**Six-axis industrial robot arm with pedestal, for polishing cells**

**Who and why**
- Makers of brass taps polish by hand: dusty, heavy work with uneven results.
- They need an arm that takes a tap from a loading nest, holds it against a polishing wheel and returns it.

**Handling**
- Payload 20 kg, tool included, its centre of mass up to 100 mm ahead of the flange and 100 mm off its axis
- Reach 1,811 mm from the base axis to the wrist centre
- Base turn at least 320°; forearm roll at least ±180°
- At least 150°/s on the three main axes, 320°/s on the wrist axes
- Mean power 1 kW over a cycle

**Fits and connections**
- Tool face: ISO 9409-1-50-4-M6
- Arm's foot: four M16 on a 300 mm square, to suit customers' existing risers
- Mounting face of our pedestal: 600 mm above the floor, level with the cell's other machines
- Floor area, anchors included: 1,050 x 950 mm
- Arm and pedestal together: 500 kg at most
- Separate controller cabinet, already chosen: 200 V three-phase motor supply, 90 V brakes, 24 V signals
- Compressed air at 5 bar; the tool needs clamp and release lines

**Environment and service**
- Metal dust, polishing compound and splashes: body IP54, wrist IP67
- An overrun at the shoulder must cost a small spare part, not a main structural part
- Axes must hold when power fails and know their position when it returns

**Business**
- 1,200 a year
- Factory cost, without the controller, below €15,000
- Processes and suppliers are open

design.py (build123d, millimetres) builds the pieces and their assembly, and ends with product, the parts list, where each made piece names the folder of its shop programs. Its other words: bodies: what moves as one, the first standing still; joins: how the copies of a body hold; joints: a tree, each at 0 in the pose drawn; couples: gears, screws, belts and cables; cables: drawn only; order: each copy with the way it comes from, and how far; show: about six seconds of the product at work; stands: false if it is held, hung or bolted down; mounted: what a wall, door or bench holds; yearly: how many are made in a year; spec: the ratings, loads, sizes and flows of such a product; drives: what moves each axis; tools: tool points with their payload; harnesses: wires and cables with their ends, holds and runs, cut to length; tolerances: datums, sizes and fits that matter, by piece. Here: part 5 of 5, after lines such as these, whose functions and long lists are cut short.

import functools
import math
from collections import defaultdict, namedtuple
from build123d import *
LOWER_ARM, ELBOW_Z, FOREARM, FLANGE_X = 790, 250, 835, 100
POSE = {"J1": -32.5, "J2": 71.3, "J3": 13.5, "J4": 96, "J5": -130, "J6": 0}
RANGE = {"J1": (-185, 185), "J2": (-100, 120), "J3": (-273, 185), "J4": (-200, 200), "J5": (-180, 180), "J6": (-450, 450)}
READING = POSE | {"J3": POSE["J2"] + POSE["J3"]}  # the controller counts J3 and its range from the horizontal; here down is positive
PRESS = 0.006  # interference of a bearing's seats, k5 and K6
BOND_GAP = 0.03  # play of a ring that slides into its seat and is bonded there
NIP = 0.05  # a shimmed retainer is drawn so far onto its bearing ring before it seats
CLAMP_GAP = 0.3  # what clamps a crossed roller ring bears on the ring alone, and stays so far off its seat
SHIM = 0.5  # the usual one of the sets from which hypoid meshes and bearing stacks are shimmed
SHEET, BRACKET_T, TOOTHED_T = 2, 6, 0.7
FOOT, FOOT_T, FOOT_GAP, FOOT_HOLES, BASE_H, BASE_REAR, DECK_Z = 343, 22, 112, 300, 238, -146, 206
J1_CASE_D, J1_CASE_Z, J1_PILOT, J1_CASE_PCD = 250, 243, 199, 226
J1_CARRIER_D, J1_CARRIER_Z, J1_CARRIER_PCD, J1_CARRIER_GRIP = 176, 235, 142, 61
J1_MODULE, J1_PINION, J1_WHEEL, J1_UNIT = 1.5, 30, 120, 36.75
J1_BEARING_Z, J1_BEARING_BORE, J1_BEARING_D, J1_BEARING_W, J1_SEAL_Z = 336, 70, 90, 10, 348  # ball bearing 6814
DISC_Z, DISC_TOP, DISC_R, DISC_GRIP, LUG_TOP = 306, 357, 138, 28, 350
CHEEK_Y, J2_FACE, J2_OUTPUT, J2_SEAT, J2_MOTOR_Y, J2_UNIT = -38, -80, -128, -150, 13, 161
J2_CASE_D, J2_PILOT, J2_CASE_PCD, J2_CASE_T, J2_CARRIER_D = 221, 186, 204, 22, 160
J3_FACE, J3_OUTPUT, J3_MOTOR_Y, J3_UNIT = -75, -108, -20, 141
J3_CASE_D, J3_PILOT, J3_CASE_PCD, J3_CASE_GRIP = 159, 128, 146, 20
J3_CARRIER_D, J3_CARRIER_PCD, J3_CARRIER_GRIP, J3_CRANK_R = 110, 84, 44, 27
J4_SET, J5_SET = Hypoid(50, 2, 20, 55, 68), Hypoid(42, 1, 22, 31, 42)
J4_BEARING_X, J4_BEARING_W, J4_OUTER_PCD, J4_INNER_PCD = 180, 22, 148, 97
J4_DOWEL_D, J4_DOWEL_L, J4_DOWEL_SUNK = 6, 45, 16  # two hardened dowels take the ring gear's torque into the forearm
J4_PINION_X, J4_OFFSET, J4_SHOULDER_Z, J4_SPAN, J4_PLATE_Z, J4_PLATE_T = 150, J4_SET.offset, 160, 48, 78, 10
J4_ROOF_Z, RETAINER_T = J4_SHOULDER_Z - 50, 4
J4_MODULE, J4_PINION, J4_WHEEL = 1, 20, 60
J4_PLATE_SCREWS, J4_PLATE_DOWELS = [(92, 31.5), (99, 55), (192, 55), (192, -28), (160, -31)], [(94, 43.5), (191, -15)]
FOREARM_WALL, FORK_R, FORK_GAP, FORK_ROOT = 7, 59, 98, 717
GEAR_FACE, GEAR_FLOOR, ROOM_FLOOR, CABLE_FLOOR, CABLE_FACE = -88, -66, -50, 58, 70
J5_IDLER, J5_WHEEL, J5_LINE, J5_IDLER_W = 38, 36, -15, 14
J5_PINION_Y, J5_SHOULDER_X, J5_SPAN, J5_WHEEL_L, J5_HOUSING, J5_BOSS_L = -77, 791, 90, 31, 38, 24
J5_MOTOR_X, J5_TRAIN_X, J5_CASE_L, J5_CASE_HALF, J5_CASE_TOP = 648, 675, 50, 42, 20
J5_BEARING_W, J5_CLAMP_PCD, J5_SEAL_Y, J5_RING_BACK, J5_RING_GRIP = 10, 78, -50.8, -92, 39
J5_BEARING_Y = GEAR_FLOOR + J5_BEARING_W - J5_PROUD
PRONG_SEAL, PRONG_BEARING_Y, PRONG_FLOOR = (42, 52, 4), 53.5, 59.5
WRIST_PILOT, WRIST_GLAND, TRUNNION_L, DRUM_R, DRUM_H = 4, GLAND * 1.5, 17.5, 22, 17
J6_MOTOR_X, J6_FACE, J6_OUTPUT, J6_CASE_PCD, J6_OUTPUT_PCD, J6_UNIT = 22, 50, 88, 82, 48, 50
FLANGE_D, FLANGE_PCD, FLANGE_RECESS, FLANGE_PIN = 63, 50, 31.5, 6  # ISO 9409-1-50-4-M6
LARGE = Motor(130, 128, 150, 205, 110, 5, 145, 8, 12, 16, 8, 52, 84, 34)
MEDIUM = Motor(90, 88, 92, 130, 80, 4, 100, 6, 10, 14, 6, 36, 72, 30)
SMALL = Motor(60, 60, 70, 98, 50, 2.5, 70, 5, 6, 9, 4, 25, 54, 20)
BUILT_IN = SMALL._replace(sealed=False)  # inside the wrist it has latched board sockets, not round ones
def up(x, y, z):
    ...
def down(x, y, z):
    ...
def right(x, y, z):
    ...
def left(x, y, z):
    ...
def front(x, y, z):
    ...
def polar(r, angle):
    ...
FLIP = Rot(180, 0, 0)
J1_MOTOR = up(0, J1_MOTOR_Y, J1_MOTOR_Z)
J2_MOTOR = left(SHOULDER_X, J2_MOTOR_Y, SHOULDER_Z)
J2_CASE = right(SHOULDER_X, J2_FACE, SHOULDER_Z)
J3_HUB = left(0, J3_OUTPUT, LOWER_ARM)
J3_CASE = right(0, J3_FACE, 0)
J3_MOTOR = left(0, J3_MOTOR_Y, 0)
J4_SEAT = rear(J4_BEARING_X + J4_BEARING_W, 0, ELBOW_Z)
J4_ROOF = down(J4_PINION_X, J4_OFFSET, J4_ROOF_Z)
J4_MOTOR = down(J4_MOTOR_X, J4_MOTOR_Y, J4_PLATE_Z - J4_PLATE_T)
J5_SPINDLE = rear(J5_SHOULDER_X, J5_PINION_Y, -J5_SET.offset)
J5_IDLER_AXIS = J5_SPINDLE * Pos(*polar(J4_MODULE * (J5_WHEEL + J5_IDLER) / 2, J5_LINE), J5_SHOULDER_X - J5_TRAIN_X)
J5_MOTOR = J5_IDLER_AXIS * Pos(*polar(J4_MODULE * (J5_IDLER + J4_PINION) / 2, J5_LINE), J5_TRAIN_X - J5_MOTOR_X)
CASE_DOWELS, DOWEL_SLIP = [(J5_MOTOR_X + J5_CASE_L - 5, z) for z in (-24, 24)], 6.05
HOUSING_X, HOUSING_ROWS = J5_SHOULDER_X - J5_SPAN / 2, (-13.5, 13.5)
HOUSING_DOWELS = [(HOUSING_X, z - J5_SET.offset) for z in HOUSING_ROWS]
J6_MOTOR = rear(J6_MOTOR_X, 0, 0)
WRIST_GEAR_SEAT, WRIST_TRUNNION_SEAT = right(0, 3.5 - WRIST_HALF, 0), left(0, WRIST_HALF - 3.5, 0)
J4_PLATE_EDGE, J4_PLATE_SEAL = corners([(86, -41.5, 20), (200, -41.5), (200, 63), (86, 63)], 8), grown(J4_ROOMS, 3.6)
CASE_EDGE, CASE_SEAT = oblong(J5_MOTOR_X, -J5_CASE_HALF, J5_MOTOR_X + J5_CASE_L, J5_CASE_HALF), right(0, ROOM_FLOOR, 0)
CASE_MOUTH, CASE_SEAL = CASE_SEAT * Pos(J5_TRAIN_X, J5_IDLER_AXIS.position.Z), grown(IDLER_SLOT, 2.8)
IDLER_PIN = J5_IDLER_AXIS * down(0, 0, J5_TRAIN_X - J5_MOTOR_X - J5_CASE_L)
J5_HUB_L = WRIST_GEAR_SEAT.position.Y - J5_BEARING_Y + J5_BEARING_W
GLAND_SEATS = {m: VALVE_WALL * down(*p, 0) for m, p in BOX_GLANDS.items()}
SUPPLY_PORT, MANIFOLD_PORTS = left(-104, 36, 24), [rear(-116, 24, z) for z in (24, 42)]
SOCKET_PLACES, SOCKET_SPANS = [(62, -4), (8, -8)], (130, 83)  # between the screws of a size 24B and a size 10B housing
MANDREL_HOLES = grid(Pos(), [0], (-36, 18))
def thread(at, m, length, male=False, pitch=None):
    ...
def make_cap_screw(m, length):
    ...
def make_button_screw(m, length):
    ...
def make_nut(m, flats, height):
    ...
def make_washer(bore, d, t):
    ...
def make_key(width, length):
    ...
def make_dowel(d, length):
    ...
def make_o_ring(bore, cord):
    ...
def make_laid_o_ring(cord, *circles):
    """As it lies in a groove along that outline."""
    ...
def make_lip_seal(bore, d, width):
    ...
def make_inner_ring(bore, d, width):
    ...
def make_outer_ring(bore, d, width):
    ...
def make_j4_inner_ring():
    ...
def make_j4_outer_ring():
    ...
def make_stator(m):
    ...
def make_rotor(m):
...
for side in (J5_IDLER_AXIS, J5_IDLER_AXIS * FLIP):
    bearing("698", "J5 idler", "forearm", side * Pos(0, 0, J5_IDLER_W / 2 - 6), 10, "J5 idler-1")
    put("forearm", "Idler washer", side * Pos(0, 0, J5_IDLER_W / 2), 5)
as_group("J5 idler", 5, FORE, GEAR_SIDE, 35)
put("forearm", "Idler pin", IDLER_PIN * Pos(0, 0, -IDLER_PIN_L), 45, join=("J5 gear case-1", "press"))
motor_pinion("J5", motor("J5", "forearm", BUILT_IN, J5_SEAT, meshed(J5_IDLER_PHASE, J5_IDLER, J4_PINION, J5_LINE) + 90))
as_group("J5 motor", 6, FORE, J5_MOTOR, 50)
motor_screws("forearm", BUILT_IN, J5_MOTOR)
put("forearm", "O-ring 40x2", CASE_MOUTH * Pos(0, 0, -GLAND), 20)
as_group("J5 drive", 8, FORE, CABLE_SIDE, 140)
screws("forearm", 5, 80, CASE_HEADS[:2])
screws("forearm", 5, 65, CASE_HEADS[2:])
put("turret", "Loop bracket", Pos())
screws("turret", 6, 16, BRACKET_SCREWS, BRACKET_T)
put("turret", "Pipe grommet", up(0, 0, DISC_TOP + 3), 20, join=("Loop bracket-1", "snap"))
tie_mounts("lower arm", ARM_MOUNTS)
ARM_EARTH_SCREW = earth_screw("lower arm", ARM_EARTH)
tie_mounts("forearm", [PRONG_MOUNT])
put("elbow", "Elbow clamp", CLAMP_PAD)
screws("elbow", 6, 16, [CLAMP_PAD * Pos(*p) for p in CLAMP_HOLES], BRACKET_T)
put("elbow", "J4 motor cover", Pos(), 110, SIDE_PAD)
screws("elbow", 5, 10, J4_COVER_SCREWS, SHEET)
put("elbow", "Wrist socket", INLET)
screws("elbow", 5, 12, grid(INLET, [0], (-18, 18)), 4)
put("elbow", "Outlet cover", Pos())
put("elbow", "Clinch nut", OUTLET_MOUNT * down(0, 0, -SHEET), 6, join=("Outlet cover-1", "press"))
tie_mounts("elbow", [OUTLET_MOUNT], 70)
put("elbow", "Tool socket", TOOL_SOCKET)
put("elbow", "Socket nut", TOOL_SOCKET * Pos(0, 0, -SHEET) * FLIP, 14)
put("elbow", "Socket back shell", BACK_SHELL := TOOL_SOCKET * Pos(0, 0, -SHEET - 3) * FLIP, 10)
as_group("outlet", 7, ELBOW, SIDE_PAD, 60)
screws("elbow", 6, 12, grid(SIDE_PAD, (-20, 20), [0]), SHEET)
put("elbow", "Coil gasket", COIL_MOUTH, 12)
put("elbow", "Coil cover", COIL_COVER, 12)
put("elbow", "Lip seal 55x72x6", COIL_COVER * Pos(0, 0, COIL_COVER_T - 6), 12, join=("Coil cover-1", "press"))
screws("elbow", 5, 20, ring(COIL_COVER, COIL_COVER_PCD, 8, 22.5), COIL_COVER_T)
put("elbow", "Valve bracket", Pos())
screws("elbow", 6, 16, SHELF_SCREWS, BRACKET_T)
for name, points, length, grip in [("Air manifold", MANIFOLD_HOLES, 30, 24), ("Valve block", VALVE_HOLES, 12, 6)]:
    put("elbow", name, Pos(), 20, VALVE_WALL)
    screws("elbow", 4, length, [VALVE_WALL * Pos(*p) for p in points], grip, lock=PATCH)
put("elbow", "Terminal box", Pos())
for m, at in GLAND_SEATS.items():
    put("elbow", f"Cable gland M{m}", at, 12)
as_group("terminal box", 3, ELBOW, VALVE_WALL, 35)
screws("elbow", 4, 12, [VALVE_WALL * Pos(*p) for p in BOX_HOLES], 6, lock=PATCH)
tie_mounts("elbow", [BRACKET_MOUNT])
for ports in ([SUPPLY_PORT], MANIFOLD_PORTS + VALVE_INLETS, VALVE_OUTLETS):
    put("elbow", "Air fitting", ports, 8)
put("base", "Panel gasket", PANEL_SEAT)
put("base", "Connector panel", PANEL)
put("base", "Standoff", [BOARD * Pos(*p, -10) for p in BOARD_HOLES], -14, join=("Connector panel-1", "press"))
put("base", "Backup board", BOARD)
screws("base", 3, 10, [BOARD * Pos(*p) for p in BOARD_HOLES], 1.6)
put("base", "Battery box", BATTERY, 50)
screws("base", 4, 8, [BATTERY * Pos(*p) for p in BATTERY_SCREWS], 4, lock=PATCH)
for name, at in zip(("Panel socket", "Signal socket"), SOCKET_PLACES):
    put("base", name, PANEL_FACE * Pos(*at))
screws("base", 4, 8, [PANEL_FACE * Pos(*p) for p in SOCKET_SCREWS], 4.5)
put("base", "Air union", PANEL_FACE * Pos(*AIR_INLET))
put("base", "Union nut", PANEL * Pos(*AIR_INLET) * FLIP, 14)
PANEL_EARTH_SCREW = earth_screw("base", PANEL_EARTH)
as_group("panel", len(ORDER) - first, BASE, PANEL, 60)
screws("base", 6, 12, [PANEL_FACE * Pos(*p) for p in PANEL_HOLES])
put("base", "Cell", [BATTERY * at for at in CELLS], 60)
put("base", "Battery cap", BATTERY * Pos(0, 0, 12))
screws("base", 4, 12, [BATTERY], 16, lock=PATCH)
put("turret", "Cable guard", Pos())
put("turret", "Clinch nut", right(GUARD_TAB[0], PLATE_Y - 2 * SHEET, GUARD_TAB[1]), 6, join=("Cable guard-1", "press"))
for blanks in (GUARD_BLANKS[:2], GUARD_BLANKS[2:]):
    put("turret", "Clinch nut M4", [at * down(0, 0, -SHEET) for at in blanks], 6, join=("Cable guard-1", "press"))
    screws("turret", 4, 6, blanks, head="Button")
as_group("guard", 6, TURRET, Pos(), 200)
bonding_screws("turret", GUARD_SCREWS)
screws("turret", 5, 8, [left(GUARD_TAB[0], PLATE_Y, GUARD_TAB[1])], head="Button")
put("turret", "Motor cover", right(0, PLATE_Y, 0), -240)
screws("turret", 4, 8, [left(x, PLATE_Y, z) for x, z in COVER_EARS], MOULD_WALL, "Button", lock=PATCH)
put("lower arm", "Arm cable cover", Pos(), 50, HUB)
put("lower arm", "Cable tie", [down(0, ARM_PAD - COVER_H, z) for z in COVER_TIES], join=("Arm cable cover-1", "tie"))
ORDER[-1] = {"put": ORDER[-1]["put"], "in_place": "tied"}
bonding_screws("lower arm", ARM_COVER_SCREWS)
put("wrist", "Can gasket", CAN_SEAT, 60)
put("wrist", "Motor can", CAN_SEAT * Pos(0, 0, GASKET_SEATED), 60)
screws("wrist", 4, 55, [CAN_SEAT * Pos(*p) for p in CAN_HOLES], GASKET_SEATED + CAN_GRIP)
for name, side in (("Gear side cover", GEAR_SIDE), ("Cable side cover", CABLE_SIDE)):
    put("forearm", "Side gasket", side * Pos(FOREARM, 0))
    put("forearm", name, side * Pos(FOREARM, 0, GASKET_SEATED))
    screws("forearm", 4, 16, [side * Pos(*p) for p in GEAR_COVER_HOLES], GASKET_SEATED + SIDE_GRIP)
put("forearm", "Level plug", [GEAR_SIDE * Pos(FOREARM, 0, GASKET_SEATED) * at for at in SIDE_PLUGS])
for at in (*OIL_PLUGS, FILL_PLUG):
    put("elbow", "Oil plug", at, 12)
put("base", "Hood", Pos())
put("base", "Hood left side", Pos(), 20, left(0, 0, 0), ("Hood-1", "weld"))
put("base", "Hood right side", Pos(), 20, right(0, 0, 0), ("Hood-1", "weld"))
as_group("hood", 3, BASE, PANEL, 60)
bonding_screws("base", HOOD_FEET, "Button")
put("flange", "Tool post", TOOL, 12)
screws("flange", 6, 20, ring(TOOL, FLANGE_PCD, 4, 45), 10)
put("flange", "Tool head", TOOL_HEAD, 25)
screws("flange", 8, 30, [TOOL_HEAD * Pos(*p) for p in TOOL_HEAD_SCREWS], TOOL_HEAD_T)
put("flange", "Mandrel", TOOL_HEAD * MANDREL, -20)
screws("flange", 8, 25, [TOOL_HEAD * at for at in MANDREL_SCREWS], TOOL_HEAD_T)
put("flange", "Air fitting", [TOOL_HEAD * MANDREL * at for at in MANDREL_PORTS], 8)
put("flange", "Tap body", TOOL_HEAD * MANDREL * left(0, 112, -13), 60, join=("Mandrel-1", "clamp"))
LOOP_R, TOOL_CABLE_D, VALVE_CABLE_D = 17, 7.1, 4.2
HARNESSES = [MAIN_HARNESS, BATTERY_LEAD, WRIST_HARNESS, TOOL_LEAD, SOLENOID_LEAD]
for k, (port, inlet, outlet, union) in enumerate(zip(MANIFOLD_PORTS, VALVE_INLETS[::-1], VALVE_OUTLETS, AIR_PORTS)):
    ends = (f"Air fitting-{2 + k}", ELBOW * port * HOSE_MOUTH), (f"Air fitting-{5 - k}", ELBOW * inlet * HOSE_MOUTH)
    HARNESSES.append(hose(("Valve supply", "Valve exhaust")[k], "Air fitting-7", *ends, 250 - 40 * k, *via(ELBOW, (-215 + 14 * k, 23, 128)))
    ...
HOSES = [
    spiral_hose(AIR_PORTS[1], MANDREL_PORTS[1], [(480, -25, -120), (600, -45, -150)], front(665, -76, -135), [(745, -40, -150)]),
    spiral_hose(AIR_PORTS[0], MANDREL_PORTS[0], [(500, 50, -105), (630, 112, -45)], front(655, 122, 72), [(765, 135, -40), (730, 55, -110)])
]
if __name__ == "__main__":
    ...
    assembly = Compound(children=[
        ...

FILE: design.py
        *[at * make_washer(10.5, 20, 2) for at in PLACES["Washer M10"]],  # Washer M10
        *[at * make_nut(10, 16, 8.4) for at in PLACES["Pinion nut, thread lock"]],  # Pinion nut, thread lock
        PLACES["Eyebolt"][0] * make_eyebolt(),  # Eyebolt-1
        *[at * make_plug(8, 14, 4) for at in PLACES["Grease plug"]],  # Grease plug
        *[at * make_grease_nipple() for at in PLACES["Grease nipple"]],  # Grease nipple
        PLACES["J2 reducer case"][0] * make_j2_case(),  # J2 reducer case-1
        PLACES["J2 reducer carrier"][0] * make_j2_carrier(),  # J2 reducer carrier-1
        PLACES["J2 reducer input gear"][0] * make_input_gear(LARGE, 34, 80),  # J2 reducer input gear-1
        PLACES["J3 reducer case"][0] * make_j3_case(),  # J3 reducer case-1
        PLACES["J3 reducer carrier"][0] * make_j3_carrier(),  # J3 reducer carrier-1
        PLACES["Medium motor stator"][0] * make_stator(MEDIUM),  # Medium motor stator-1
        PLACES["Medium motor rotor"][0] * make_rotor(MEDIUM),  # Medium motor rotor-1
        PLACES["Medium motor brake"][0] * make_brake(MEDIUM),  # Medium motor brake-1
        PLACES["Medium motor encoder"][0] * make_encoder(MEDIUM),  # Medium motor encoder-1
        PLACES["J3 reducer input gear"][0] * make_input_gear(MEDIUM, 32, 50),  # J3 reducer input gear-1
        PLACES["J4 bearing outer ring"][0] * make_j4_outer_ring(),  # J4 bearing outer ring-1
        PLACES["J4 bearing inner ring"][0] * make_j4_inner_ring(),  # J4 bearing inner ring-1
        PLACES["Lip seal 110x130x8"][0] * make_lip_seal(110, 130, 8),  # Lip seal 110x130x8-1
        PLACES["Wear sleeve"][0] * make_washer(109.9, 110.56, 13),  # Wear sleeve-1
        PLACES["J4 ring gear"][0] * make_j4_ring_gear(),  # J4 ring gear-1
        PLACES["Hose grommet"][0] * make_hose_grommet(),  # Hose grommet-1
        PLACES["Lip seal 150x170x8"][0] * make_lip_seal(150, 170, 8),  # Lip seal 150x170x8-1
        PLACES["J4 hypoid pinion"][0] * make_j4_hypoid_pinion(),  # J4 hypoid pinion-1
        PLACES["Shim 17x22"][0] * make_washer(17.1, 22, SHIM),  # Shim 17x22-1
        PLACES["Shim 30x35"][0] * make_washer(30, 34.8, SHIM - NIP),  # Shim 30x35-1
        *[at * make_outer_ring(17, 35, 10) for at in PLACES["Bearing 7003 outer ring"]],  # Bearing 7003 outer ring
        *[at * make_inner_ring(17, 35, 10) for at in PLACES["Bearing 7003 inner ring"]],  # Bearing 7003 inner ring
        *[at * make_nut(12, 18, 6) for at in PLACES["Lock nut, thread lock"]],  # Lock nut, thread lock
        *[at * make_stator(SMALL) for at in PLACES["Small motor stator"]],  # Small motor stator
        *[at * make_rotor(SMALL) for at in PLACES["Small motor rotor"]],  # Small motor rotor
        *[at * make_brake(SMALL) for at in PLACES["Small motor brake"]],  # Small motor brake
        *[at * make_encoder(SMALL) for at in PLACES["Small motor encoder"]],  # Small motor encoder
        *[at * make_stator(BUILT_IN) for at in PLACES["Wrist motor stator"]],  # Wrist motor stator
        *[at * make_rotor(BUILT_IN) for at in PLACES["Wrist motor rotor"]],  # Wrist motor rotor
        *[at * make_brake(BUILT_IN) for at in PLACES["Wrist motor brake"]],  # Wrist motor brake
        *[at * make_encoder(BUILT_IN) for at in PLACES["Wrist motor encoder"]],  # Wrist motor encoder
        *[at * make_washer(3.2, 14, 1.5) for at in PLACES["Shaft end washer"]],  # Shaft end washer
        *[at * make_key(3, 16) for at in PLACES["Key 3x3x16"]],  # Key 3x3x16
        PLACES["J6 wave generator"][0] * make_wave_generator(),  # J6 wave generator-1
        PLACES["J6 reducer case"][0] * make_j6_case(),  # J6 reducer case-1
        PLACES["J6 flexspline"][0] * make_flexspline(),  # J6 flexspline-1
        *[at * make_air_fitting(12, 17) for at in PLACES["Air union"]],  # Air union
        PLACES["Lip seal 42x52x4"][0] * make_lip_seal(*PRONG_SEAL),  # Lip seal 42x52x4-1
        PLACES["Lip seal 50x62x5"][0] * make_lip_seal(50, 62, 5),  # Lip seal 50x62x5-1
        PLACES["J5 bearing outer ring"][0] * make_outer_ring(45, 70, J5_BEARING_W),  # J5 bearing outer ring-1
        PLACES["J5 bearing inner ring"][0] * make_inner_ring(45, 70, J5_BEARING_W),  # J5 bearing inner ring-1
        PLACES["Bearing 6808 outer ring"][0] * make_outer_ring(40, 52, 7),  # Bearing 6808 outer ring-1
        PLACES["Bearing 6808 inner ring"][0] * make_inner_ring(40, 52, 7),  # Bearing 6808 inner ring-1
        PLACES["J5 ring gear"][0] * make_j5_ring_gear(),  # J5 ring gear-1
        *[at * make_dowel(6, 16) for at in PLACES["Dowel"]],  # Dowel
        PLACES["J5 hypoid pinion"][0] * make_j5_hypoid_pinion(),  # J5 hypoid pinion-1
        *[at * make_outer_ring(12, 32, 10) for at in PLACES["Bearing 7201 outer ring"]],  # Bearing 7201 outer ring
        *[at * make_inner_ring(12, 32, 10) for at in PLACES["Bearing 7201 inner ring"]],  # Bearing 7201 inner ring
        *[at * make_outer_ring(8, 19, 6) for at in PLACES["Bearing 698 outer ring"]],  # Bearing 698 outer ring
        *[at * make_inner_ring(8, 19, 6) for at in PLACES["Bearing 698 inner ring"]],  # Bearing 698 inner ring
        PLACES["Shim 12x18"][0] * make_washer(12.1, 18, SHIM),  # Shim 12x18-1
        PLACES["Wheel nut, thread lock"][0] * make_nut(8, 13, 4),  # Wheel nut, thread lock-1
        *[at * make_washer(8.1, 11, 0.95) for at in PLACES["Idler washer"]],  # Idler washer
        *[at * make_dowel(6, 40) for at in PLACES["Hub dowel"]],  # Hub dowel
        *[at * make_dowel(J4_DOWEL_D, J4_DOWEL_L) for at in PLACES["J4 dowel"]],  # J4 dowel
        *[at * make_buffer() for at in PLACES["Stop buffer"]],  # Stop buffer
        *[at * make_washer(6.4, 12, 1.6) for at in PLACES["Washer M6"]],  # Washer M6
        *[at * make_door_knob() for at in PLACES["Door knob"]],  # Door knob
        *[at * make_nut(6, 10, 5.2) for at in PLACES["Knob nut, thread lock"]],  # Knob nut, thread lock
        *[at * make_cable_tie() for at in PLACES["Cable tie"]],  # Cable tie
        PLACES["Pipe grommet"][0] * make_pipe_grommet(),  # Pipe grommet-1
        PLACES["Wire grommet"][0] * make_wire_grommet(),  # Wire grommet-1
        *[at * make_washer(5.3, 10, TOOTHED_T) for at in PLACES["Toothed washer M5"]],  # Toothed washer M5
        *[at * make_washer(6.4, 11, TOOTHED_T) for at in PLACES["Toothed washer M6"]],  # Toothed washer M6
        *[at * make_cap_screw(5, 10) for at in PLACES["Earth screw"]],  # Earth screw
        PLACES["Wrist socket"][0] * make_wrist_socket(),  # Wrist socket-1
        PLACES["Tool socket"][0] * make_tool_socket(),  # Tool socket-1
        PLACES["Socket nut"][0] * make_nut(20, 24, 3),  # Socket nut-1
        PLACES["Socket back shell"][0] * make_back_shell(),  # Socket back shell-1
        PLACES["Lip seal 55x72x6"][0] * make_lip_seal(55, 72, 6),  # Lip seal 55x72x6-1
        PLACES["Valve block"][0] * make_valve_block(),  # Valve block-1
        PLACES["Terminal box"][0] * make_terminal_box(),  # Terminal box-1
        PLACES["Cable gland M16"][0] * make_cable_gland(16, 19, TOOL_CABLE_D),  # Cable gland M16-1
        PLACES["Cable gland M12"][0] * make_cable_gland(12, 15, VALVE_CABLE_D),  # Cable gland M12-1
        *[at * make_air_fitting(5, 10) for at in PLACES["Air fitting"]],  # Air fitting
        *[at * make_washer(3, 4.2, 10) for at in PLACES["Standoff"]],  # Standoff
        PLACES["Battery box"][0] * make_battery_box(),  # Battery box-1
        PLACES["Panel socket"][0] * make_panel_socket(SOCKET_SPANS[0]),  # Panel socket-1
        PLACES["Signal socket"][0] * make_panel_socket(SOCKET_SPANS[1]),  # Signal socket-1
        PLACES["Union nut"][0] * make_nut(12, 18, 6),  # Union nut-1
        *[at * make_cell() for at in PLACES["Cell"]],  # Cell
        PLACES["Battery cap"][0] * make_battery_cap(),  # Battery cap-1
        *[at * make_plug(6, 9.5, 3.5) for at in PLACES["Level plug"]],  # Level plug
        *[at * make_plug(12, 22, 8) for at in PLACES["Oil plug"]],  # Oil plug
        PLACES["Flange pin"][0] * make_dowel(6, 16),  # Flange pin-1
        PLACES["Mandrel"][0] * make_mandrel(),  # Mandrel-1
        PLACES["Tap body"][0] * make_tap_body(),  # Tap body-1
        *[at * make_button_screw(4, 6) for at in PLACES["Button screw M4x6, thread lock"]],  # Button screw M4x6, thread lock
        *[at * make_button_screw(4, 8) for at in PLACES["Button screw M4x8, nylon patch"]],  # Button screw M4x8, nylon patch
        *[at * make_button_screw(4, 16) for at in PLACES["Button screw M4x16, thread lock"]],  # Button screw M4x16, thread lock
        *[at * make_button_screw(4, 30) for at in PLACES["Button screw M4x30, thread lock"]],  # Button screw M4x30, thread lock
        *[at * make_button_screw(5, 8) for at in PLACES["Button screw M5x8, thread lock"]],  # Button screw M5x8, thread lock
        *[at * make_button_screw(6, 10) for at in PLACES["Button screw M6x10, thread lock"]],  # Button screw M6x10, thread lock
        *[at * make_button_screw(6, 12) for at in PLACES["Button screw M6x12, thread lock"]],  # Button screw M6x12, thread lock
        *[at * make_cap_screw(3, 10) for at in PLACES["Cap screw M3x10, thread lock"]],  # Cap screw M3x10, thread lock
        *[at * make_cap_screw(3, 16) for at in PLACES["Cap screw M3x16, thread lock"]],  # Cap screw M3x16, thread lock
        *[at * make_cap_screw(4, 8) for at in PLACES["Cap screw M4x8, nylon patch"]],  # Cap screw M4x8, nylon patch
        *[at * make_cap_screw(4, 8) for at in PLACES["Cap screw M4x8, thread lock"]],  # Cap screw M4x8, thread lock
        *[at * make_cap_screw(4, 12) for at in PLACES["Cap screw M4x12, nylon patch"]],  # Cap screw M4x12, nylon patch
        *[at * make_cap_screw(4, 12) for at in PLACES["Cap screw M4x12, thread lock"]],  # Cap screw M4x12, thread lock
        *[at * make_cap_screw(4, 16) for at in PLACES["Cap screw M4x16, thread lock"]],  # Cap screw M4x16, thread lock
        *[at * make_cap_screw(4, 30) for at in PLACES["Cap screw M4x30, nylon patch"]],  # Cap screw M4x30, nylon patch
        *[at * make_cap_screw(4, 55) for at in PLACES["Cap screw M4x55, thread lock"]],  # Cap screw M4x55, thread lock
        *[at * make_cap_screw(5, 10) for at in PLACES["Cap screw M5x10, thread lock"]],  # Cap screw M5x10, thread lock
        *[at * make_cap_screw(5, 12) for at in PLACES["Cap screw M5x12, thread lock"]],  # Cap screw M5x12, thread lock
        *[at * make_cap_screw(5, 14) for at in PLACES["Cap screw M5x14, thread lock"]],  # Cap screw M5x14, thread lock
        *[at * make_cap_screw(5, 16) for at in PLACES["Cap screw M5x16, thread lock"]],  # Cap screw M5x16, thread lock
        *[at * make_cap_screw(5, 20) for at in PLACES["Cap screw M5x20, thread lock"]],  # Cap screw M5x20, thread lock
        *[at * make_cap_screw(5, 30) for at in PLACES["Cap screw M5x30, thread lock"]],  # Cap screw M5x30, thread lock
        *[at * make_cap_screw(5, 35) for at in PLACES["Cap screw M5x35, thread lock"]],  # Cap screw M5x35, thread lock
        *[at * make_cap_screw(5, 50) for at in PLACES["Cap screw M5x50, thread lock"]],  # Cap screw M5x50, thread lock
        *[at * make_cap_screw(5, 80) for at in PLACES["Cap screw M5x80, thread lock"]],  # Cap screw M5x80, thread lock
        *[at * make_cap_screw(5, 65) for at in PLACES["Cap screw M5x65, thread lock"]],  # Cap screw M5x65, thread lock
        *[at * make_cap_screw(6, 12) for at in PLACES["Cap screw M6x12, thread lock"]],  # Cap screw M6x12, thread lock
        *[at * make_cap_screw(6, 16) for at in PLACES["Cap screw M6x16, thread lock"]],  # Cap screw M6x16, thread lock
        *[at * make_cap_screw(6, 20) for at in PLACES["Cap screw M6x20, thread lock"]],  # Cap screw M6x20, thread lock
        *[at * make_cap_screw(6, 35) for at in PLACES["Cap screw M6x35, thread lock"]],  # Cap screw M6x35, thread lock
        *[at * make_cap_screw(6, 50) for at in PLACES["Cap screw M6x50, thread lock"]],  # Cap screw M6x50, thread lock
        *[at * make_cap_screw(8, 25) for at in PLACES["Cap screw M8x25, thread lock"]],  # Cap screw M8x25, thread lock
        *[at * make_cap_screw(8, 30) for at in PLACES["Cap screw M8x30, thread lock"]],  # Cap screw M8x30, thread lock
        *[at * make_cap_screw(10, 30) for at in PLACES["Cap screw M10x30, thread lock"]],  # Cap screw M10x30, thread lock
        *[at * make_cap_screw(10, 40) for at in PLACES["Cap screw M10x40, thread lock"]],  # Cap screw M10x40, thread lock
        *[at * make_cap_screw(10, 45) for at in PLACES["Cap screw M10x45, thread lock"]],  # Cap screw M10x45, thread lock
        *[at * make_cap_screw(10, 65) for at in PLACES["Cap screw M10x65, thread lock"]],  # Cap screw M10x65, thread lock
        *[at * make_cap_screw(12, 45) for at in PLACES["Cap screw M12x45, thread lock"]],  # Cap screw M12x45, thread lock
        *[at * make_cap_screw(14, 85) for at in PLACES["Cap screw M14x85, thread lock"]],  # Cap screw M14x85, thread lock
        *[at * make_cap_screw(16, 45) for at in PLACES["Cap screw M16x45, thread lock"]],  # Cap screw M16x45, thread lock
        *[at * make_o_ring(37, 1.5) for at in PLACES["O-ring 37x1.5"]],  # O-ring 37x1.5
        *[at * make_o_ring(47, 1.5) for at in PLACES["O-ring 47x1.5"]],  # O-ring 47x1.5
        *[at * make_o_ring(51, 1.5) for at in PLACES["O-ring 51x1.5"]],  # O-ring 51x1.5
        *[at * make_o_ring(62, 2) for at in PLACES["O-ring 62x2"]],  # O-ring 62x2
        *[at * make_o_ring(72.5, 1) for at in PLACES["O-ring 72.5x1"]],  # O-ring 72.5x1
        *[at * make_o_ring(77.5, 1.5) for at in PLACES["O-ring 77.5x1.5"]],  # O-ring 77.5x1.5
        *[at * make_o_ring(81, 2) for at in PLACES["O-ring 81x2"]],  # O-ring 81x2
        *[at * make_o_ring(83, 1.5) for at in PLACES["O-ring 83x1.5"]],  # O-ring 83x1.5
        *[at * make_o_ring(100, 2) for at in PLACES["O-ring 100x2"]],  # O-ring 100x2
        *[at * make_o_ring(105, 3) for at in PLACES["O-ring 105x3"]],  # O-ring 105x3
        *[at * make_o_ring(111, 2) for at in PLACES["O-ring 111x2"]],  # O-ring 111x2
        *[at * make_o_ring(130, 2) for at in PLACES["O-ring 130x2"]],  # O-ring 130x2
        *[at * make_o_ring(145, 3) for at in PLACES["O-ring 145x3"]],  # O-ring 145x3
        *[at * make_o_ring(165, 2) for at in PLACES["O-ring 165x2"]],  # O-ring 165x2
        *[at * make_o_ring(186.5, 2) for at in PLACES["O-ring 186.5x2"]],  # O-ring 186.5x2
        *[at * make_o_ring(202, 3) for at in PLACES["O-ring 202x3"]],  # O-ring 202x3

        PLACES["O-ring 40x2"][0] * make_laid_o_ring(2, *CASE_SEAL),  # O-ring 40x2-1
        PLACES["O-ring 82x2"][0] * make_laid_o_ring(2, *J4_PLATE_SEAL),  # O-ring 82x2-1
    ])

# ---------------------------------------------------------------- Product

YELLOW, GREY, GREEN = "#f0d000 paint", "#565b5b paint", "#22c862 paint"
# Spur gears are hardened and tempered as bar, and hobbed on their ground bores to ISO 1328 class 7, so that no quench warps their teeth;
# gas nitriding then hardens their flanks, with bores and bearing seats masked.
IRON, A356, ALUMINIUM = "cast iron", "aluminium A356", "aluminium 6061-T6"
S235, DC01, C45, ALLOY_STEEL = "mild steel S235", "steel DC01", "steel C45", "alloy steel 42CrMo4"
MADE = {
    "Pedestal top": (S235, GREY),
    "Post": (S235, GREY),
    "Long rail": (S235, GREY),
    "Cross rail": (S235, GREY),
    "Floor pad": (S235, GREY),
    "Door lug": (S235, GREY),
    "Side door": (DC01, GREEN),
    "End door": (DC01, GREEN),
    "Hood": (DC01, GREEN),
    "Hood left side": (DC01, GREEN),
    "Hood right side": (DC01, GREEN),
    "Base": (IRON, GREY),
    "Connector panel": (DC01, GREY),
    "Panel gasket": ("rubber NBR", "black rubber"),
    "Cable stay": (S235, "zinc steel"),
    "Backup board": ("FR4", "green plastic"),
    "J1 pipe": (C45, "blackened steel"),
    "J1 centre gear": (ALLOY_STEEL, "steel"),
    "J1 pinion": (ALLOY_STEEL, "steel"),
    "Turret": (IRON, YELLOW),
    "Stop dog": ("ductile iron", YELLOW),
    "Stop block": (ALLOY_STEEL, "blackened steel"),
    "Crush block": ("aluminium 1050-H14", "aluminium"),
    "Loop bracket": (S235, YELLOW),
    "Back plate": (DC01, YELLOW),
    "Motor cover": ("ABS", "#f0d000 plastic"),
    "Cable guard": (DC01, YELLOW),
    "Lower arm": (A356, YELLOW),
    "Pressure plate": ("wear steel 450 HB", YELLOW),
    "Arm cable cover": (DC01, YELLOW),
    "Elbow casing": (A356, YELLOW),
    "Pipe fitting": (ALUMINIUM, "aluminium"),
    "Coil wall": (ALUMINIUM, "aluminium"),
    "J4 pipe": (ALUMINIUM, "aluminium"),
    "Inner spacer": (C45, "steel"),
    "Outer spacer": (C45, "steel"),
    "Bearing retainer": (C45, "steel"),
    "J4 spur wheel": (ALLOY_STEEL, "steel"),
    "J4 pinion": (ALLOY_STEEL, "steel"),
    "J4 ring shim": (DC01, "steel"),
    "Coil gasket": ("rubber NBR", "black rubber"),
    "J4 motor plate": (ALUMINIUM, YELLOW),
    "J4 motor cover": (DC01, YELLOW),
    "Coil cover": (ALUMINIUM, YELLOW),
    "Elbow clamp": (S235, YELLOW),
    "Outlet cover": (DC01, YELLOW),
    "Valve bracket": ("aluminium 5052-H32", GREY),
    "Air manifold": (ALUMINIUM, YELLOW),
    "Forearm": (A356, YELLOW),
    "Gear side cover": (A356, YELLOW),
    "Cable side cover": (A356, YELLOW),
    "Side gasket": ("rubber NBR", "black rubber"),
    "J5 gear case": (ALUMINIUM, "aluminium"),
    "J5 idler": (ALLOY_STEEL, "steel"),
    "Shaft spacer": (C45, "steel"),
    "J5 spur wheel": (ALLOY_STEEL, "steel"),
    "J5 pinion housing": (C45, "steel"),
    "J5 hub": (C45, "blackened steel"),
    "J5 clamp ring": (C45, "steel"),
    "J5 ring shim": (DC01, "steel"),
    "Idler pin": (ALLOY_STEEL, "steel"),
    "Cable drum": (ALUMINIUM, "aluminium"),
    "Trunnion": (C45, "blackened steel"),
    "Wrist housing": (A356, YELLOW),
    "Motor can": (A356, YELLOW),
    "Can gasket": ("rubber NBR", "black rubber"),
    "Tool flange": (C45, "blackened steel"),
    "Tool post": (ALUMINIUM, "aluminium"),
    "Tool head": (S235, "blackened steel"),
}
MOTORS = {
    LARGE: "AC servo motor 2.5 kW 8 N m, 130 frame, with brake 12 N m, absolute encoder and shaft seal",
    MEDIUM: "AC servo motor 1 kW 4 N m, 90 frame, with brake 5 N m, absolute encoder and shaft seal",
    SMALL: "AC servo motor 400 W 1.3 N m, 60 frame, with brake 1.3 N m, absolute encoder and shaft seal",
    BUILT_IN: "AC servo motor 400 W 1.3 N m, 60 frame, built-in type, with brake 1.3 N m, absolute encoder and shaft seal",
}
J1_REDUCER = f"hollow cycloidal reducer, size 100C, {J1_UNIT}:1, with main bearings"
J2_REDUCER = f"cycloidal reducer, size 125N, {J2_UNIT}:1, with main bearings"
J3_REDUCER = f"cycloidal reducer, size 42N, {J3_UNIT}:1, with main bearings"
J4_HYPOID, J5_HYPOID = (f"hypoid reducer set {s.teeth // s.starts}:1, lapped pair, ring {2 * s.outer}" for s in (J4_SET, J5_SET))
J4_BEARING = f"crossed roller bearing RU124 80x165x22 with mounting holes, ordered with two dowel slots {J4_DOWEL_D} F7 in the inner ring"
J6_REDUCER = f"strain wave reducer, size 20, {J6_UNIT}:1, with crossed roller bearing"


def unit(name, grams, finish="steel", material="steel", **more):
    return {"bought": name, "grams": grams, "finish": finish, "material": material, **more}


BOUGHT = {
    "Large motor stator": unit(MOTORS[LARGE], 6600, "black paint"),
    "Large motor rotor": unit(MOTORS[LARGE], 2300, threads=[thread(up(0, 0, -LARGE.reach), 10, 14, True)]),
    "Large motor brake": unit(MOTORS[LARGE], 1700, "black paint"),
    "Large motor encoder": unit(MOTORS[LARGE], 400, "#b81f1c plastic"),
    "Medium motor stator": unit(MOTORS[MEDIUM], 2700, "black paint"),
    "Medium motor rotor": unit(MOTORS[MEDIUM], 900, threads=[thread(up(0, 0, -MEDIUM.reach), 10, 14, True)]),
    "Medium motor brake": unit(MOTORS[MEDIUM], 900, "black paint"),
    "Medium motor encoder": unit(MOTORS[MEDIUM], 300, "#b81f1c plastic"),
    "Small motor stator": unit(MOTORS[SMALL], 850, "black paint"),
    "Small motor rotor": unit(MOTORS[SMALL], 280, threads=[thread(down(0, 0, -SMALL.reach), 3, 11)]),
    "Small motor brake": unit(MOTORS[SMALL], 320, "black paint"),
    "Small motor encoder": unit(MOTORS[SMALL], 130, "#b81f1c plastic"),
    "Wrist motor stator": unit(MOTORS[BUILT_IN], 850, "black paint"),
    "Wrist motor rotor": unit(MOTORS[BUILT_IN], 280, threads=[thread(down(0, 0, -SMALL.reach), 3, 11)]),
    "Wrist motor brake": unit(MOTORS[BUILT_IN], 320, "black paint"),
    "Wrist motor encoder": unit(MOTORS[BUILT_IN], 130, "#b81f1c plastic"),
    "J1 reducer case": unit(J1_REDUCER, 8800, "black paint", threads=[thread(at, 10, 22) for at in J1_CASE_HOLES]),
    "J1 reducer carrier": unit(J1_REDUCER, 10700, "blackened steel"),
    "J1 reducer sleeve": unit(J1_REDUCER, 1200, threads=[thread(at, 5, 7.5) for at in SLEEVE_HOLES]),
    "J2 reducer case": unit(J2_REDUCER, 4900, YELLOW),
    "J2 reducer carrier": unit(J2_REDUCER, 9000, threads=[thread(at, 10, 22) for at in J2_OUTER_HOLES] + [thread(at, 12, 22) for at in J2_INNER_HOLES]),
    "J2 reducer input gear": unit(J2_REDUCER, 330),
    "J3 reducer case": unit(J3_REDUCER, 2200, YELLOW, threads=[thread(at, 6, 18) for at in J3_CASE_HOLES]),
    "J3 reducer carrier": unit(J3_REDUCER, 4100),
    "J3 reducer input gear": unit(J3_REDUCER, 180),
    "J4 ring gear": unit(J4_HYPOID, 1200),
    "J4 hypoid pinion": unit(J4_HYPOID, 200, threads=[thread(up(0, 0, 78), 12, 9, True, 1)]),
    "J5 ring gear": unit(J5_HYPOID, 530),
    "J5 hypoid pinion": unit(J5_HYPOID, 130, threads=[thread(up(0, 0, J5_SHANK), 8, 8, True, 1)]),
    "J6 reducer case": unit(J6_REDUCER, 560, YELLOW),
    "J6 flexspline": unit(J6_REDUCER, 300, threads=[thread(at, 4, 11) for at in J6_OUTPUT_HOLES]),
    "J6 wave generator": unit(J6_REDUCER, 120),
    "J4 bearing outer ring": unit(J4_BEARING, 1700),
    "J4 bearing inner ring": unit(J4_BEARING, 900),
    "J5 bearing outer ring": unit("crossed roller bearing RB4510 45x70x10", 95),
    "J5 bearing inner ring": unit("crossed roller bearing RB4510 45x70x10", 55),
    "Bearing 7003 outer ring": unit("angular contact ball bearing 7003A 17x35x10, of a matched and preloaded set of four", 26),
    "Bearing 7003 inner ring": unit("angular contact ball bearing 7003A 17x35x10, of a matched and preloaded set of four", 14),
    "Bearing 7201 outer ring": unit("angular contact ball bearing 7201B 12x32x10, of a matched pair", 24),
    "Bearing 7201 inner ring": unit("angular contact ball bearing 7201B 12x32x10, of a matched pair", 12),
    "Bearing 698 outer ring": unit("ball bearing 698 8x19x6, radial clearance C4", 5),
    "Bearing 698 inner ring": unit("ball bearing 698 8x19x6, radial clearance C4", 2),
    "Bearing 6814 outer ring": unit("ball bearing 6814 70x90x10", 87),
    "Bearing 6814 inner ring": unit("ball bearing 6814 70x90x10", 47),
    "Bearing 6808 outer ring": unit("sealed ball bearing 6808 40x52x7", 21),
    "Bearing 6808 inner ring": unit("sealed ball bearing 6808 40x52x7", 12),
    "Lip seal 62x80x8": unit("radial shaft seal 62x80x8 NBR", 25, "black rubber", "rubber NBR"),
    "Lip seal 110x130x8": unit("radial shaft seal 110x130x8 NBR", 45, "black rubber", "rubber NBR"),
    "Lip seal 150x170x8": unit("radial shaft seal 150x170x8 NBR", 60, "black rubber", "rubber NBR"),
    "Lip seal 55x72x6": unit("radial shaft seal 55x72x6 NBR", 15, "black rubber", "rubber NBR"),
    "Lip seal 50x62x5": unit("radial shaft seal 50x62x5 NBR", 9, "black rubber", "rubber NBR"),
    "Lip seal 42x52x4": unit("radial shaft seal 42x52x4 NBR", 5, "black rubber", "rubber NBR"),
    "Key 5x5x18": unit("parallel key DIN 6885 A 5x5x18", 3),
    "Key 3x3x16": unit("parallel key DIN 6885 A 3x3x16", 1),
    "Washer M16": {"bought": "ISO7089 M16"},
    "Washer M10": {"bought": "ISO7089 M10"},
    "Washer M6": {"bought": "ISO7089 M6"},
    "Toothed washer M5": unit("toothed lock washer DIN 6797 A 5.3", 0.3, "zinc steel"),
    "Toothed washer M6": unit("toothed lock washer DIN 6797 A 6.4", 0.3, "zinc steel"),
    "Earth screw": {"bought": "ISO4762 M5x10", "finish": "zinc steel"},
    "Shaft end washer": unit("shaft end washer 3.2x14x1.5", 2),
    "Pinion nut, thread lock": {"bought": "ISO4032 M10"},
    "Lock nut, thread lock": {"bought": "ISO4035 M12x1"},
    "Wheel nut, thread lock": {"bought": "ISO4035 M8x1"},
    "Knob nut, thread lock": {"bought": "ISO4032 M6"},
    "Union nut": {"bought": "ISO4035 M12"},
    "Flange pin": {"bought": "ISO2338 6x16"},
    "Standoff": {"bought": "STANDOFF M3x10"},
    "Grease plug": unit("sealing plug M8", 7, "blackened steel", threads=[thread(Pos(), 8, 8, True)]),
    "Grease nipple": unit("grease nipple DIN 71412 A M8", 6, "blackened steel", threads=[thread(Pos(), 8, 6, True)]),
    "Oil plug": unit("sealing plug M12", 28, "blackened steel", threads=[thread(Pos(), 12, 8, True)]),
    "Level plug": unit("sealing plug M6", 3, "blackened steel", threads=[thread(Pos(), 6, 8, True)]),
    "Eyebolt": unit("eyebolt DIN 580 M8", 60, "zinc steel", threads=[thread(Pos(), 8, 13, True)]),
    "Stop buffer": unit("round buffer 7x10, urethane 90 Shore A", 0.5, "black rubber", "TPU"),
    "Door knob": unit("knurled knob 20 with stud M6x12, nylon patch", 8, "black plastic", threads=[thread(Pos(), 6, 12, True)]),
    "Cable tie": unit("cable tie 3.6x150", 0.6, "white plastic", "PA6", flexible=True),
    "Pipe grommet": unit("slit cable grommet with dust skirt, for a 44 hole and 20 mm cable", 40, "black rubber", "rubber NBR"),
    "Wire grommet": unit("cable grommet for a 10 hole and 7 mm cable", 1, "black rubber", "rubber NBR"),
    "Tie mount": unit("screw-down cable tie mount 22x16", 3, "black plastic", "PA6"),
    "Edge trim": unit("edge trim for 2 mm sheet, 340 long", 10, "black rubber", "rubber NBR"),
    "Clinch nut": {"bought": "CLINCH M5"},
    "Hose grommet": unit("sealing plug 50 with two holes for 6 mm hose", 28, "black rubber", "rubber NBR"),
    "Wear sleeve": unit("hardened stainless shaft wear sleeve 110x13", 10, material="stainless steel"),
    "Idler washer": unit("bearing spacer ring 8x11x0.95", 0.3),
    "Shim 17x22": unit("shim ring 17x22x0.5", 0.6),
    "Shim 30x35": unit("shim ring 30x35, of a set from 0.4 to 1.1 in steps of 0.025", 0.9),
    "O-ring 40x2": unit("O-ring 40x2 NBR 70", 0.5, "black rubber", "rubber NBR"),
    "O-ring 82x2": unit("O-ring 82x2 NBR 70", 1, "black rubber", "rubber NBR"),
    "Shim 12x18": unit("shim ring DIN 988 12x18x0.5", 0.5),
    "Dowel": {"bought": "ISO2338 6x16"},
    "Hub dowel": {"bought": "ISO2338 6x40"},
    "J4 dowel": unit(f"hardened dowel pin ISO 8734 A {J4_DOWEL_D}m6x{J4_DOWEL_L}", 10),
    "Clinch nut M4": {"bought": "CLINCH M4"},
    "Air union": unit("push-in bulkhead union for 6 mm hose", 22, "chrome", "brass", threads=[thread(Pos(), 12, 12, True)]),
    "Air fitting": unit("push-in fitting M5 for 6 mm hose", 6, "black plastic", "brass", threads=[thread(Pos(), 5, 5, True)]),
    "Panel socket": unit("heavy-duty panel socket with flange gasket, size 24B, six 250 V modules: 11 crimp contacts of 40 A, 16 of 16 A, 12 of 10 A", 380, "grey paint", "aluminium"),
    "Signal socket": unit("heavy-duty panel socket with flange gasket, size 10B, 75 crimp contacts", 190, "grey paint", "aluminium"),
    "Wrist socket": unit("angled round flange socket, MIL-DTL-26482 insert 16-26, machined size 20 contacts, 600 V 7.5 A", 90, "chrome", "zinc"),
    "Tool socket": unit("M23 panel socket, 19 contacts", 40, "chrome", "zinc", threads=[thread(Pos(), 20, 12, True, 1.5)]),
    "Socket back shell": unit("angled back shell M20x1.5 with seal and cable gland, IP67", 35, "chrome", "zinc", threads=[thread(down(0, 0, 0), 20, 7.5, pitch=1.5)]),
    **{f"Cable gland M{m}": unit(f"cable gland M{m}x1.5 with sealing ring, IP68", m / 2, "grey plastic", "PA6", threads=[thread(Pos(), m, 8, True, 1.5)]) for m in GLAND_SEATS},
    "Socket nut": unit("lock nut M20x1.5", 5, "chrome", "brass", threads=[thread(up(0, 0, 3), 20, 3, pitch=1.5)]),
    "Battery box": unit("panel battery holder for 4 C cells, with flange gasket", 70, "black plastic", "ABS", threads=[thread(up(0, 0, 12), 4, 10)]),
    "Battery cap": unit("holder cap with contact springs", 18, "black plastic", "ABS"),
    "Cell": unit("alkaline cell LR14 1.5 V", 68),
    "Valve block": unit("solenoid valve block 5/2, 24 V 1 W", 420, "#b9b79a plastic", "aluminium", threads=[thread(at, 5, 7) for at in VALVE_INLETS + VALVE_OUTLETS]),
    "Terminal box": unit("terminal box of the valve block, IP65", 300, "#e4e8e8 plastic", "PC", threads=[thread(at, m, 8, pitch=1.5) for m, at in GLAND_SEATS.items()]),
    "Mandrel": unit("pneumatic expanding mandrel clamp 24 mm", 900, "blackened steel", threads=[thread(at, 8, 12) for at in MANDREL_HOLES] + [thread(at, 5, 7) for at in MANDREL_PORTS]),
    "Tap body": unit("cast tap body, the workpiece", 900, "brass", "brass", prop=True),
}


def hinge(name, on, moves, at):
    joint = {"name": name, "type": "hinge", "on": on, "moves": moves, "at": point(FRAME[moves] * at), "axis": way(FRAME[moves] * at)}
    return joint | ({"range": [round(limit - READING[name], 1) for limit in RANGE[name]]} if name in RANGE else {})


def geared(follows, drive, ratio, follower, driver, **more):
    return {"follows": follows, "drive": drive, "ratio": ratio, "between": [follower, driver], **more}


def drive(joint, size, copy, rated, peak, speed):
    return {"joint": joint, "by": [f"{size} motor stator-{copy}", f"{size} motor rotor-{copy}"], "rated": rated, "peak": peak, "speed": speed, "brake": True}


def seats(face, *rounds, position=0.06, levels=()):
    """The face that a piece seats on is datum A; each round is (a point on its axis, diameter, fit); levels are points on faces held within 0.03."""
    features = [{"at": list(at), "d": d, "size": fit, "position": 0.03 if d < 10 else position, "ra": 1.6} for at, d, fit in rounds]
    features += [{"at": list(at), "place": 0.03, "ra": 1.6} for at in levels]
    return {"general": "ISO 2768-mK", "datums": [list(face)], "features": features}


def within(at, d, fit="H7"):
    """The bore under a place."""
    return point(at * Pos(0, 0, -2)), d, fit

TOLERANCES = {
    "Base": seats((FOOT_HOLES / 2, 0, 0), within(up(0, 0, BASE_H), J1_CARRIER_D, "H8")),
    "Turret": seats(
        (J1_CASE_PCD / 2, 0, DISC_Z),
        within(down(0, 0, DISC_Z), J1_PILOT),
        within(down(0, 0, J1_BEARING_Z), J1_BEARING_D + BOND_GAP, "JS6"),
        within(J1_MOTOR, LARGE.pilot),
        within(J2_CASE, J2_PILOT),
        within(J2_MOTOR, LARGE.pilot),
    ),
    "Lower arm": seats(
        (0, J2_OUTPUT, 20),
        within(left(0, J2_OUTPUT + 4, 0), J2_CARRIER_D, "H8"),
        within(J3_HUB * Pos(0, 0, 4), J3_CARRIER_D, "H8"),
        position=0.12,
    ),
    "Elbow casing": seats(
        (0, J3_FACE, -J3_PILOT / 2 - 2),
        within(J3_CASE, J3_PILOT, "H8"),
        within(J4_SEAT * Pos(0, 0, J4_BEARING_W), 165, "H8"),
        within(J4_ROOF, 35 - PRESS, "JS6"),
        *(within(down(x, y, J4_PLATE_Z), 6) for x, y in J4_PLATE_DOWELS),
        levels=[(J4_PINION_X, J4_OFFSET + 24, J4_ROOF_Z), (J4_PINION_X, J4_OFFSET + 16, J4_SHOULDER_Z)],
    ),
    "J4 motor plate": seats(
        (J4_PINION_X, J4_OFFSET, J4_PLATE_Z),
        within(J4_MOTOR, SMALL.pilot),
        *(within(up(x, y, J4_PLATE_Z), DOWEL_SLIP) for x, y in J4_PLATE_DOWELS),
        position=0.03,
    ),
    "J5 hub": seats((24, 0, J5_HUB_L - J5_BEARING_W), levels=[(*polar(17, 22.5), J5_HUB_L - CLAMP_GAP)]),
    "Forearm": seats(
        (FORK_ROOT, GEAR_FLOOR, 20),
        within(right(FOREARM, GEAR_FLOOR, 0), 70),
        within(left(FOREARM, PRONG_FLOOR, 0), 52 - PRESS, "JS6"),
        *(within(right(x, GEAR_FLOOR, z), 6) for x, z in HOUSING_DOWELS),
        *(within(left(x, ROOM_FLOOR, z), 6) for x, z in CASE_DOWELS),
        position=0.03,
        levels=[(J5_MOTOR_X, ROOM_FLOOR, 20), (FOREARM + 33, J5_BEARING_Y, 0)],
    ),
    "J5 gear case": seats(
        point(CASE_SEAT * Pos(CASE_DOWELS[0][0], 0)),
        within(J5_MOTOR, SMALL.pilot),
        within(IDLER_PIN, 8),
        *(within(CASE_SEAT * Pos(*p), DOWEL_SLIP) for p in CASE_DOWELS),
        position=0.03,
    ),
    "J5 pinion housing": seats(
        (HOUSING_X, GEAR_FLOOR, -J5_SET.offset),
        *(within(mouth, 32 - PRESS, "JS6") for mouth in (J5_SPINDLE * FLIP, J5_SPINDLE * Pos(0, 0, J5_SPAN))),
        *(within(left(x, GEAR_FLOOR, z), DOWEL_SLIP) for x, z in HOUSING_DOWELS),
        position=0.03,
    ),
    "Wrist housing": seats(
        point(WRIST_GEAR_SEAT),
        *(within(seat * Pos(0, 0, WRIST_PILOT), d + 0.03) for seat, d in ((WRIST_GEAR_SEAT, 50), (WRIST_TRUNNION_SEAT, 40))),
        position=0.03,
    ),
    "together": [["Wrist housing", "J5 hub"]],
}


def move(seconds, *angles):
    return {"move": {name: round(angle - POSE[name], 1) for name, angle in zip(POSE, angles)}, "seconds": seconds}


product = {
    "name": "Six-axis industrial robot arm",
    "yearly": 1200,
    "pieces": {
        **{name: {"folder": name.lower().replace(" ", "_"), "material": material, "finish": finish} for name, (material, finish) in MADE.items()},
        **BOUGHT,
        **{name: {"bought": spec} | ({"finish": "blackened steel"} if "screw" in name else {}) for name, spec in SPECS.items()},
    },
    "bodies": BODIES,
    "joins": JOINS,
    "joints": [
        # At 370 degrees J1 ends by the controller alone; a cell that needs less bolts stop blocks for the dog to the base's seats.
        hinge("J1", "base", "turret", up(0, 0, 275)),
        # Forward, J2 ends early enough for its stop to hold the lower arm off the pedestal's corners; the cell's limits must keep the forearm off them,
        # and end J5 near -150 with this tool
        hinge("J2", "turret", "lower arm", left(0, J2_FACE, 0)),
        # The 458 degrees are the sum over all J2 angles; against the lower arm the controller allows about -220 to +90
        hinge("J3", "lower arm", "elbow", left(0, J3_FACE, 0)),
        hinge("J4", "elbow", "forearm", front(J4_BEARING_X, 0, 0)),
        hinge("J5", "forearm", "wrist", right(0, 0, 0)),
        hinge("J6", "wrist", "flange", front(J6_OUTPUT, 0, 0)),
        hinge("J1 centre gear", "turret", "J1 centre gear", up(0, 0, J1_BEARING_Z)),
        hinge("J1 rotor", "turret", "J1 rotor", J1_MOTOR),
        hinge("J2 rotor", "turret", "J2 rotor", J2_MOTOR),
        hinge("J3 rotor", "elbow", "J3 rotor", J3_MOTOR),
        hinge("J4 pinion", "elbow", "J4 pinion", J4_SPINDLE),
        hinge("J4 rotor", "elbow", "J4 rotor", J4_MOTOR),
        hinge("J5 pinion", "forearm", "J5 pinion", J5_SPINDLE),
        hinge("J5 idler", "forearm", "J5 idler", J5_IDLER_AXIS),
        hinge("J5 rotor", "forearm", "J5 rotor", J5_MOTOR),
        hinge("J6 rotor", "wrist", "J6 rotor", J6_MOTOR),
    ],
    "couples": [
        geared("J1 centre gear", "J1", -J1_UNIT, "J1 reducer sleeve-1", "J1 reducer carrier-1", unit=True),
        geared("J1 rotor", "J1 centre gear", -J1_WHEEL / J1_PINION, "J1 pinion-1", "J1 centre gear-1"),
        geared("J2 rotor", "J2", J2_UNIT, "J2 reducer input gear-1", "J2 reducer carrier-1", unit=True),
        geared("J3 rotor", "J3", -J3_UNIT, "J3 reducer input gear-1", "J3 reducer carrier-1", unit=True),
        # Both hypoid pairs come cut, hardened and lapped together from a gear works, each marked with its mounting distances.
        geared("J4 pinion", "J4", -J4_SET.teeth / J4_SET.starts, "J4 hypoid pinion-1", "J4 ring gear-1", unit=True),
        geared("J4 rotor", "J4 pinion", -J4_WHEEL / J4_PINION, "J4 pinion-1", "J4 spur wheel-1"),
        geared("J5 pinion", "J5", -J5_SET.teeth / J5_SET.starts, "J5 hypoid pinion-1", "J5 ring gear-1", unit=True),
        geared("J5 idler", "J5 pinion", -J5_WHEEL / J5_IDLER, "J5 idler-1", "J5 spur wheel-1"),
        geared("J5 rotor", "J5 idler", -J5_IDLER / J4_PINION, "J4 pinion-2", "J5 idler-1"),
        geared("J6 rotor", "J6", -J6_UNIT, "J6 wave generator-1", "J6 flexspline-1", unit=True),
    ],
    "drives": [
        drive("J1", "Large", 1, 940, 2400, 195),
        drive("J2", "Large", 2, 1100, 3000, 175),
        drive("J3", "Medium", 1, 410, 1020, 180),
        drive("J4", "Small", 1, 65, 170, 360),
        drive("J5", "Wrist", 2, 60, 150, 360),
        drive("J6", "Wrist", 1, 33, 73, 550),
    ],
    # The 20 kg are all that the flange may carry, tool and workpiece included.
    "tools": [{"on": "Tool flange-1", "at": point(HAND * Pos(FLANGE_X, 0, 0)), "payload_kg": 20}],
    "harnesses": HARNESSES,
    # Rails, all but the battery from the controller's cabinet through the two panel sockets:
    #   200 V three-phase from the six-axis servo amplifier: J1 and J2 10 A (AWG14), J3 5 A (AWG18), J4 to J6 2.5 A (AWG20, in the wrist AWG22);
    #   90 V DC from the amplifier's brake output: 0.3 A for each of the six brakes, on a pair beside its motor's wires;
    #   5 V from the servo card: 0.1 A for each of the six encoders, with its serial pair, on screened cables whose screens have contacts of their own;
    #   6 V from four cells through the backup board: 1 mA for each encoder, on AWG28 pairs;
    #   24 V, 0.5 A with 8 inputs and 8 outputs from the robot I/O, on three 6-core cables to the tool socket; RO7 and RO8 switch the valve;
    #   earth to each motor's frame, and to screws of their own on base, panel and lower arm.
    # The stop buttons are on the cabinet and its pendant: they drop the amplifier's contactors and the brake rail.
    # The two coiled hoses are bought ready wound, and push into the forearm's unions and the mandrel's fittings; only their path is given
    "cables": HOSES,
    "order": ORDER,
    "tolerances": TOLERANCES,
    "show": [
        move(1.0, -24, 55, 10, 60, -85, 90),
        move(0.9, -40, 50, 0, 125, -60, -120),
        move(1.4, 70, 5, 5, 0, -45, 240),
        move(1.1, 155, 35, -15, -60, -70, 340),
        move(1.2, 10, 20, 0, 40, 30, 100),
        move(1.0, *POSE.values()),
    ],
    # Each pad is anchored to the floor; the anchors belong to the site.
    "stands": False,
    "mounted": [f"Floor pad-{k}" for k in range(1, 5)],
    # The watts are the mean over a cycle, and IP54 is the body's class
    "spec": {
        "grams": 450000,
        "watts": 1000,
        "ip": 54,
        "mates": [["Tool flange-1", f"PCD {FLANGE_PCD}"]],
        "flows": [{"of": "air", "bar": 5, "in": point(ELBOW * SUPPLY_PORT * Pos(0, 0, 15)), "out": point(ELBOW * MANIFOLD_PORTS[0] * Pos(0, 0, 15)), "bore": 2}],
    },
}
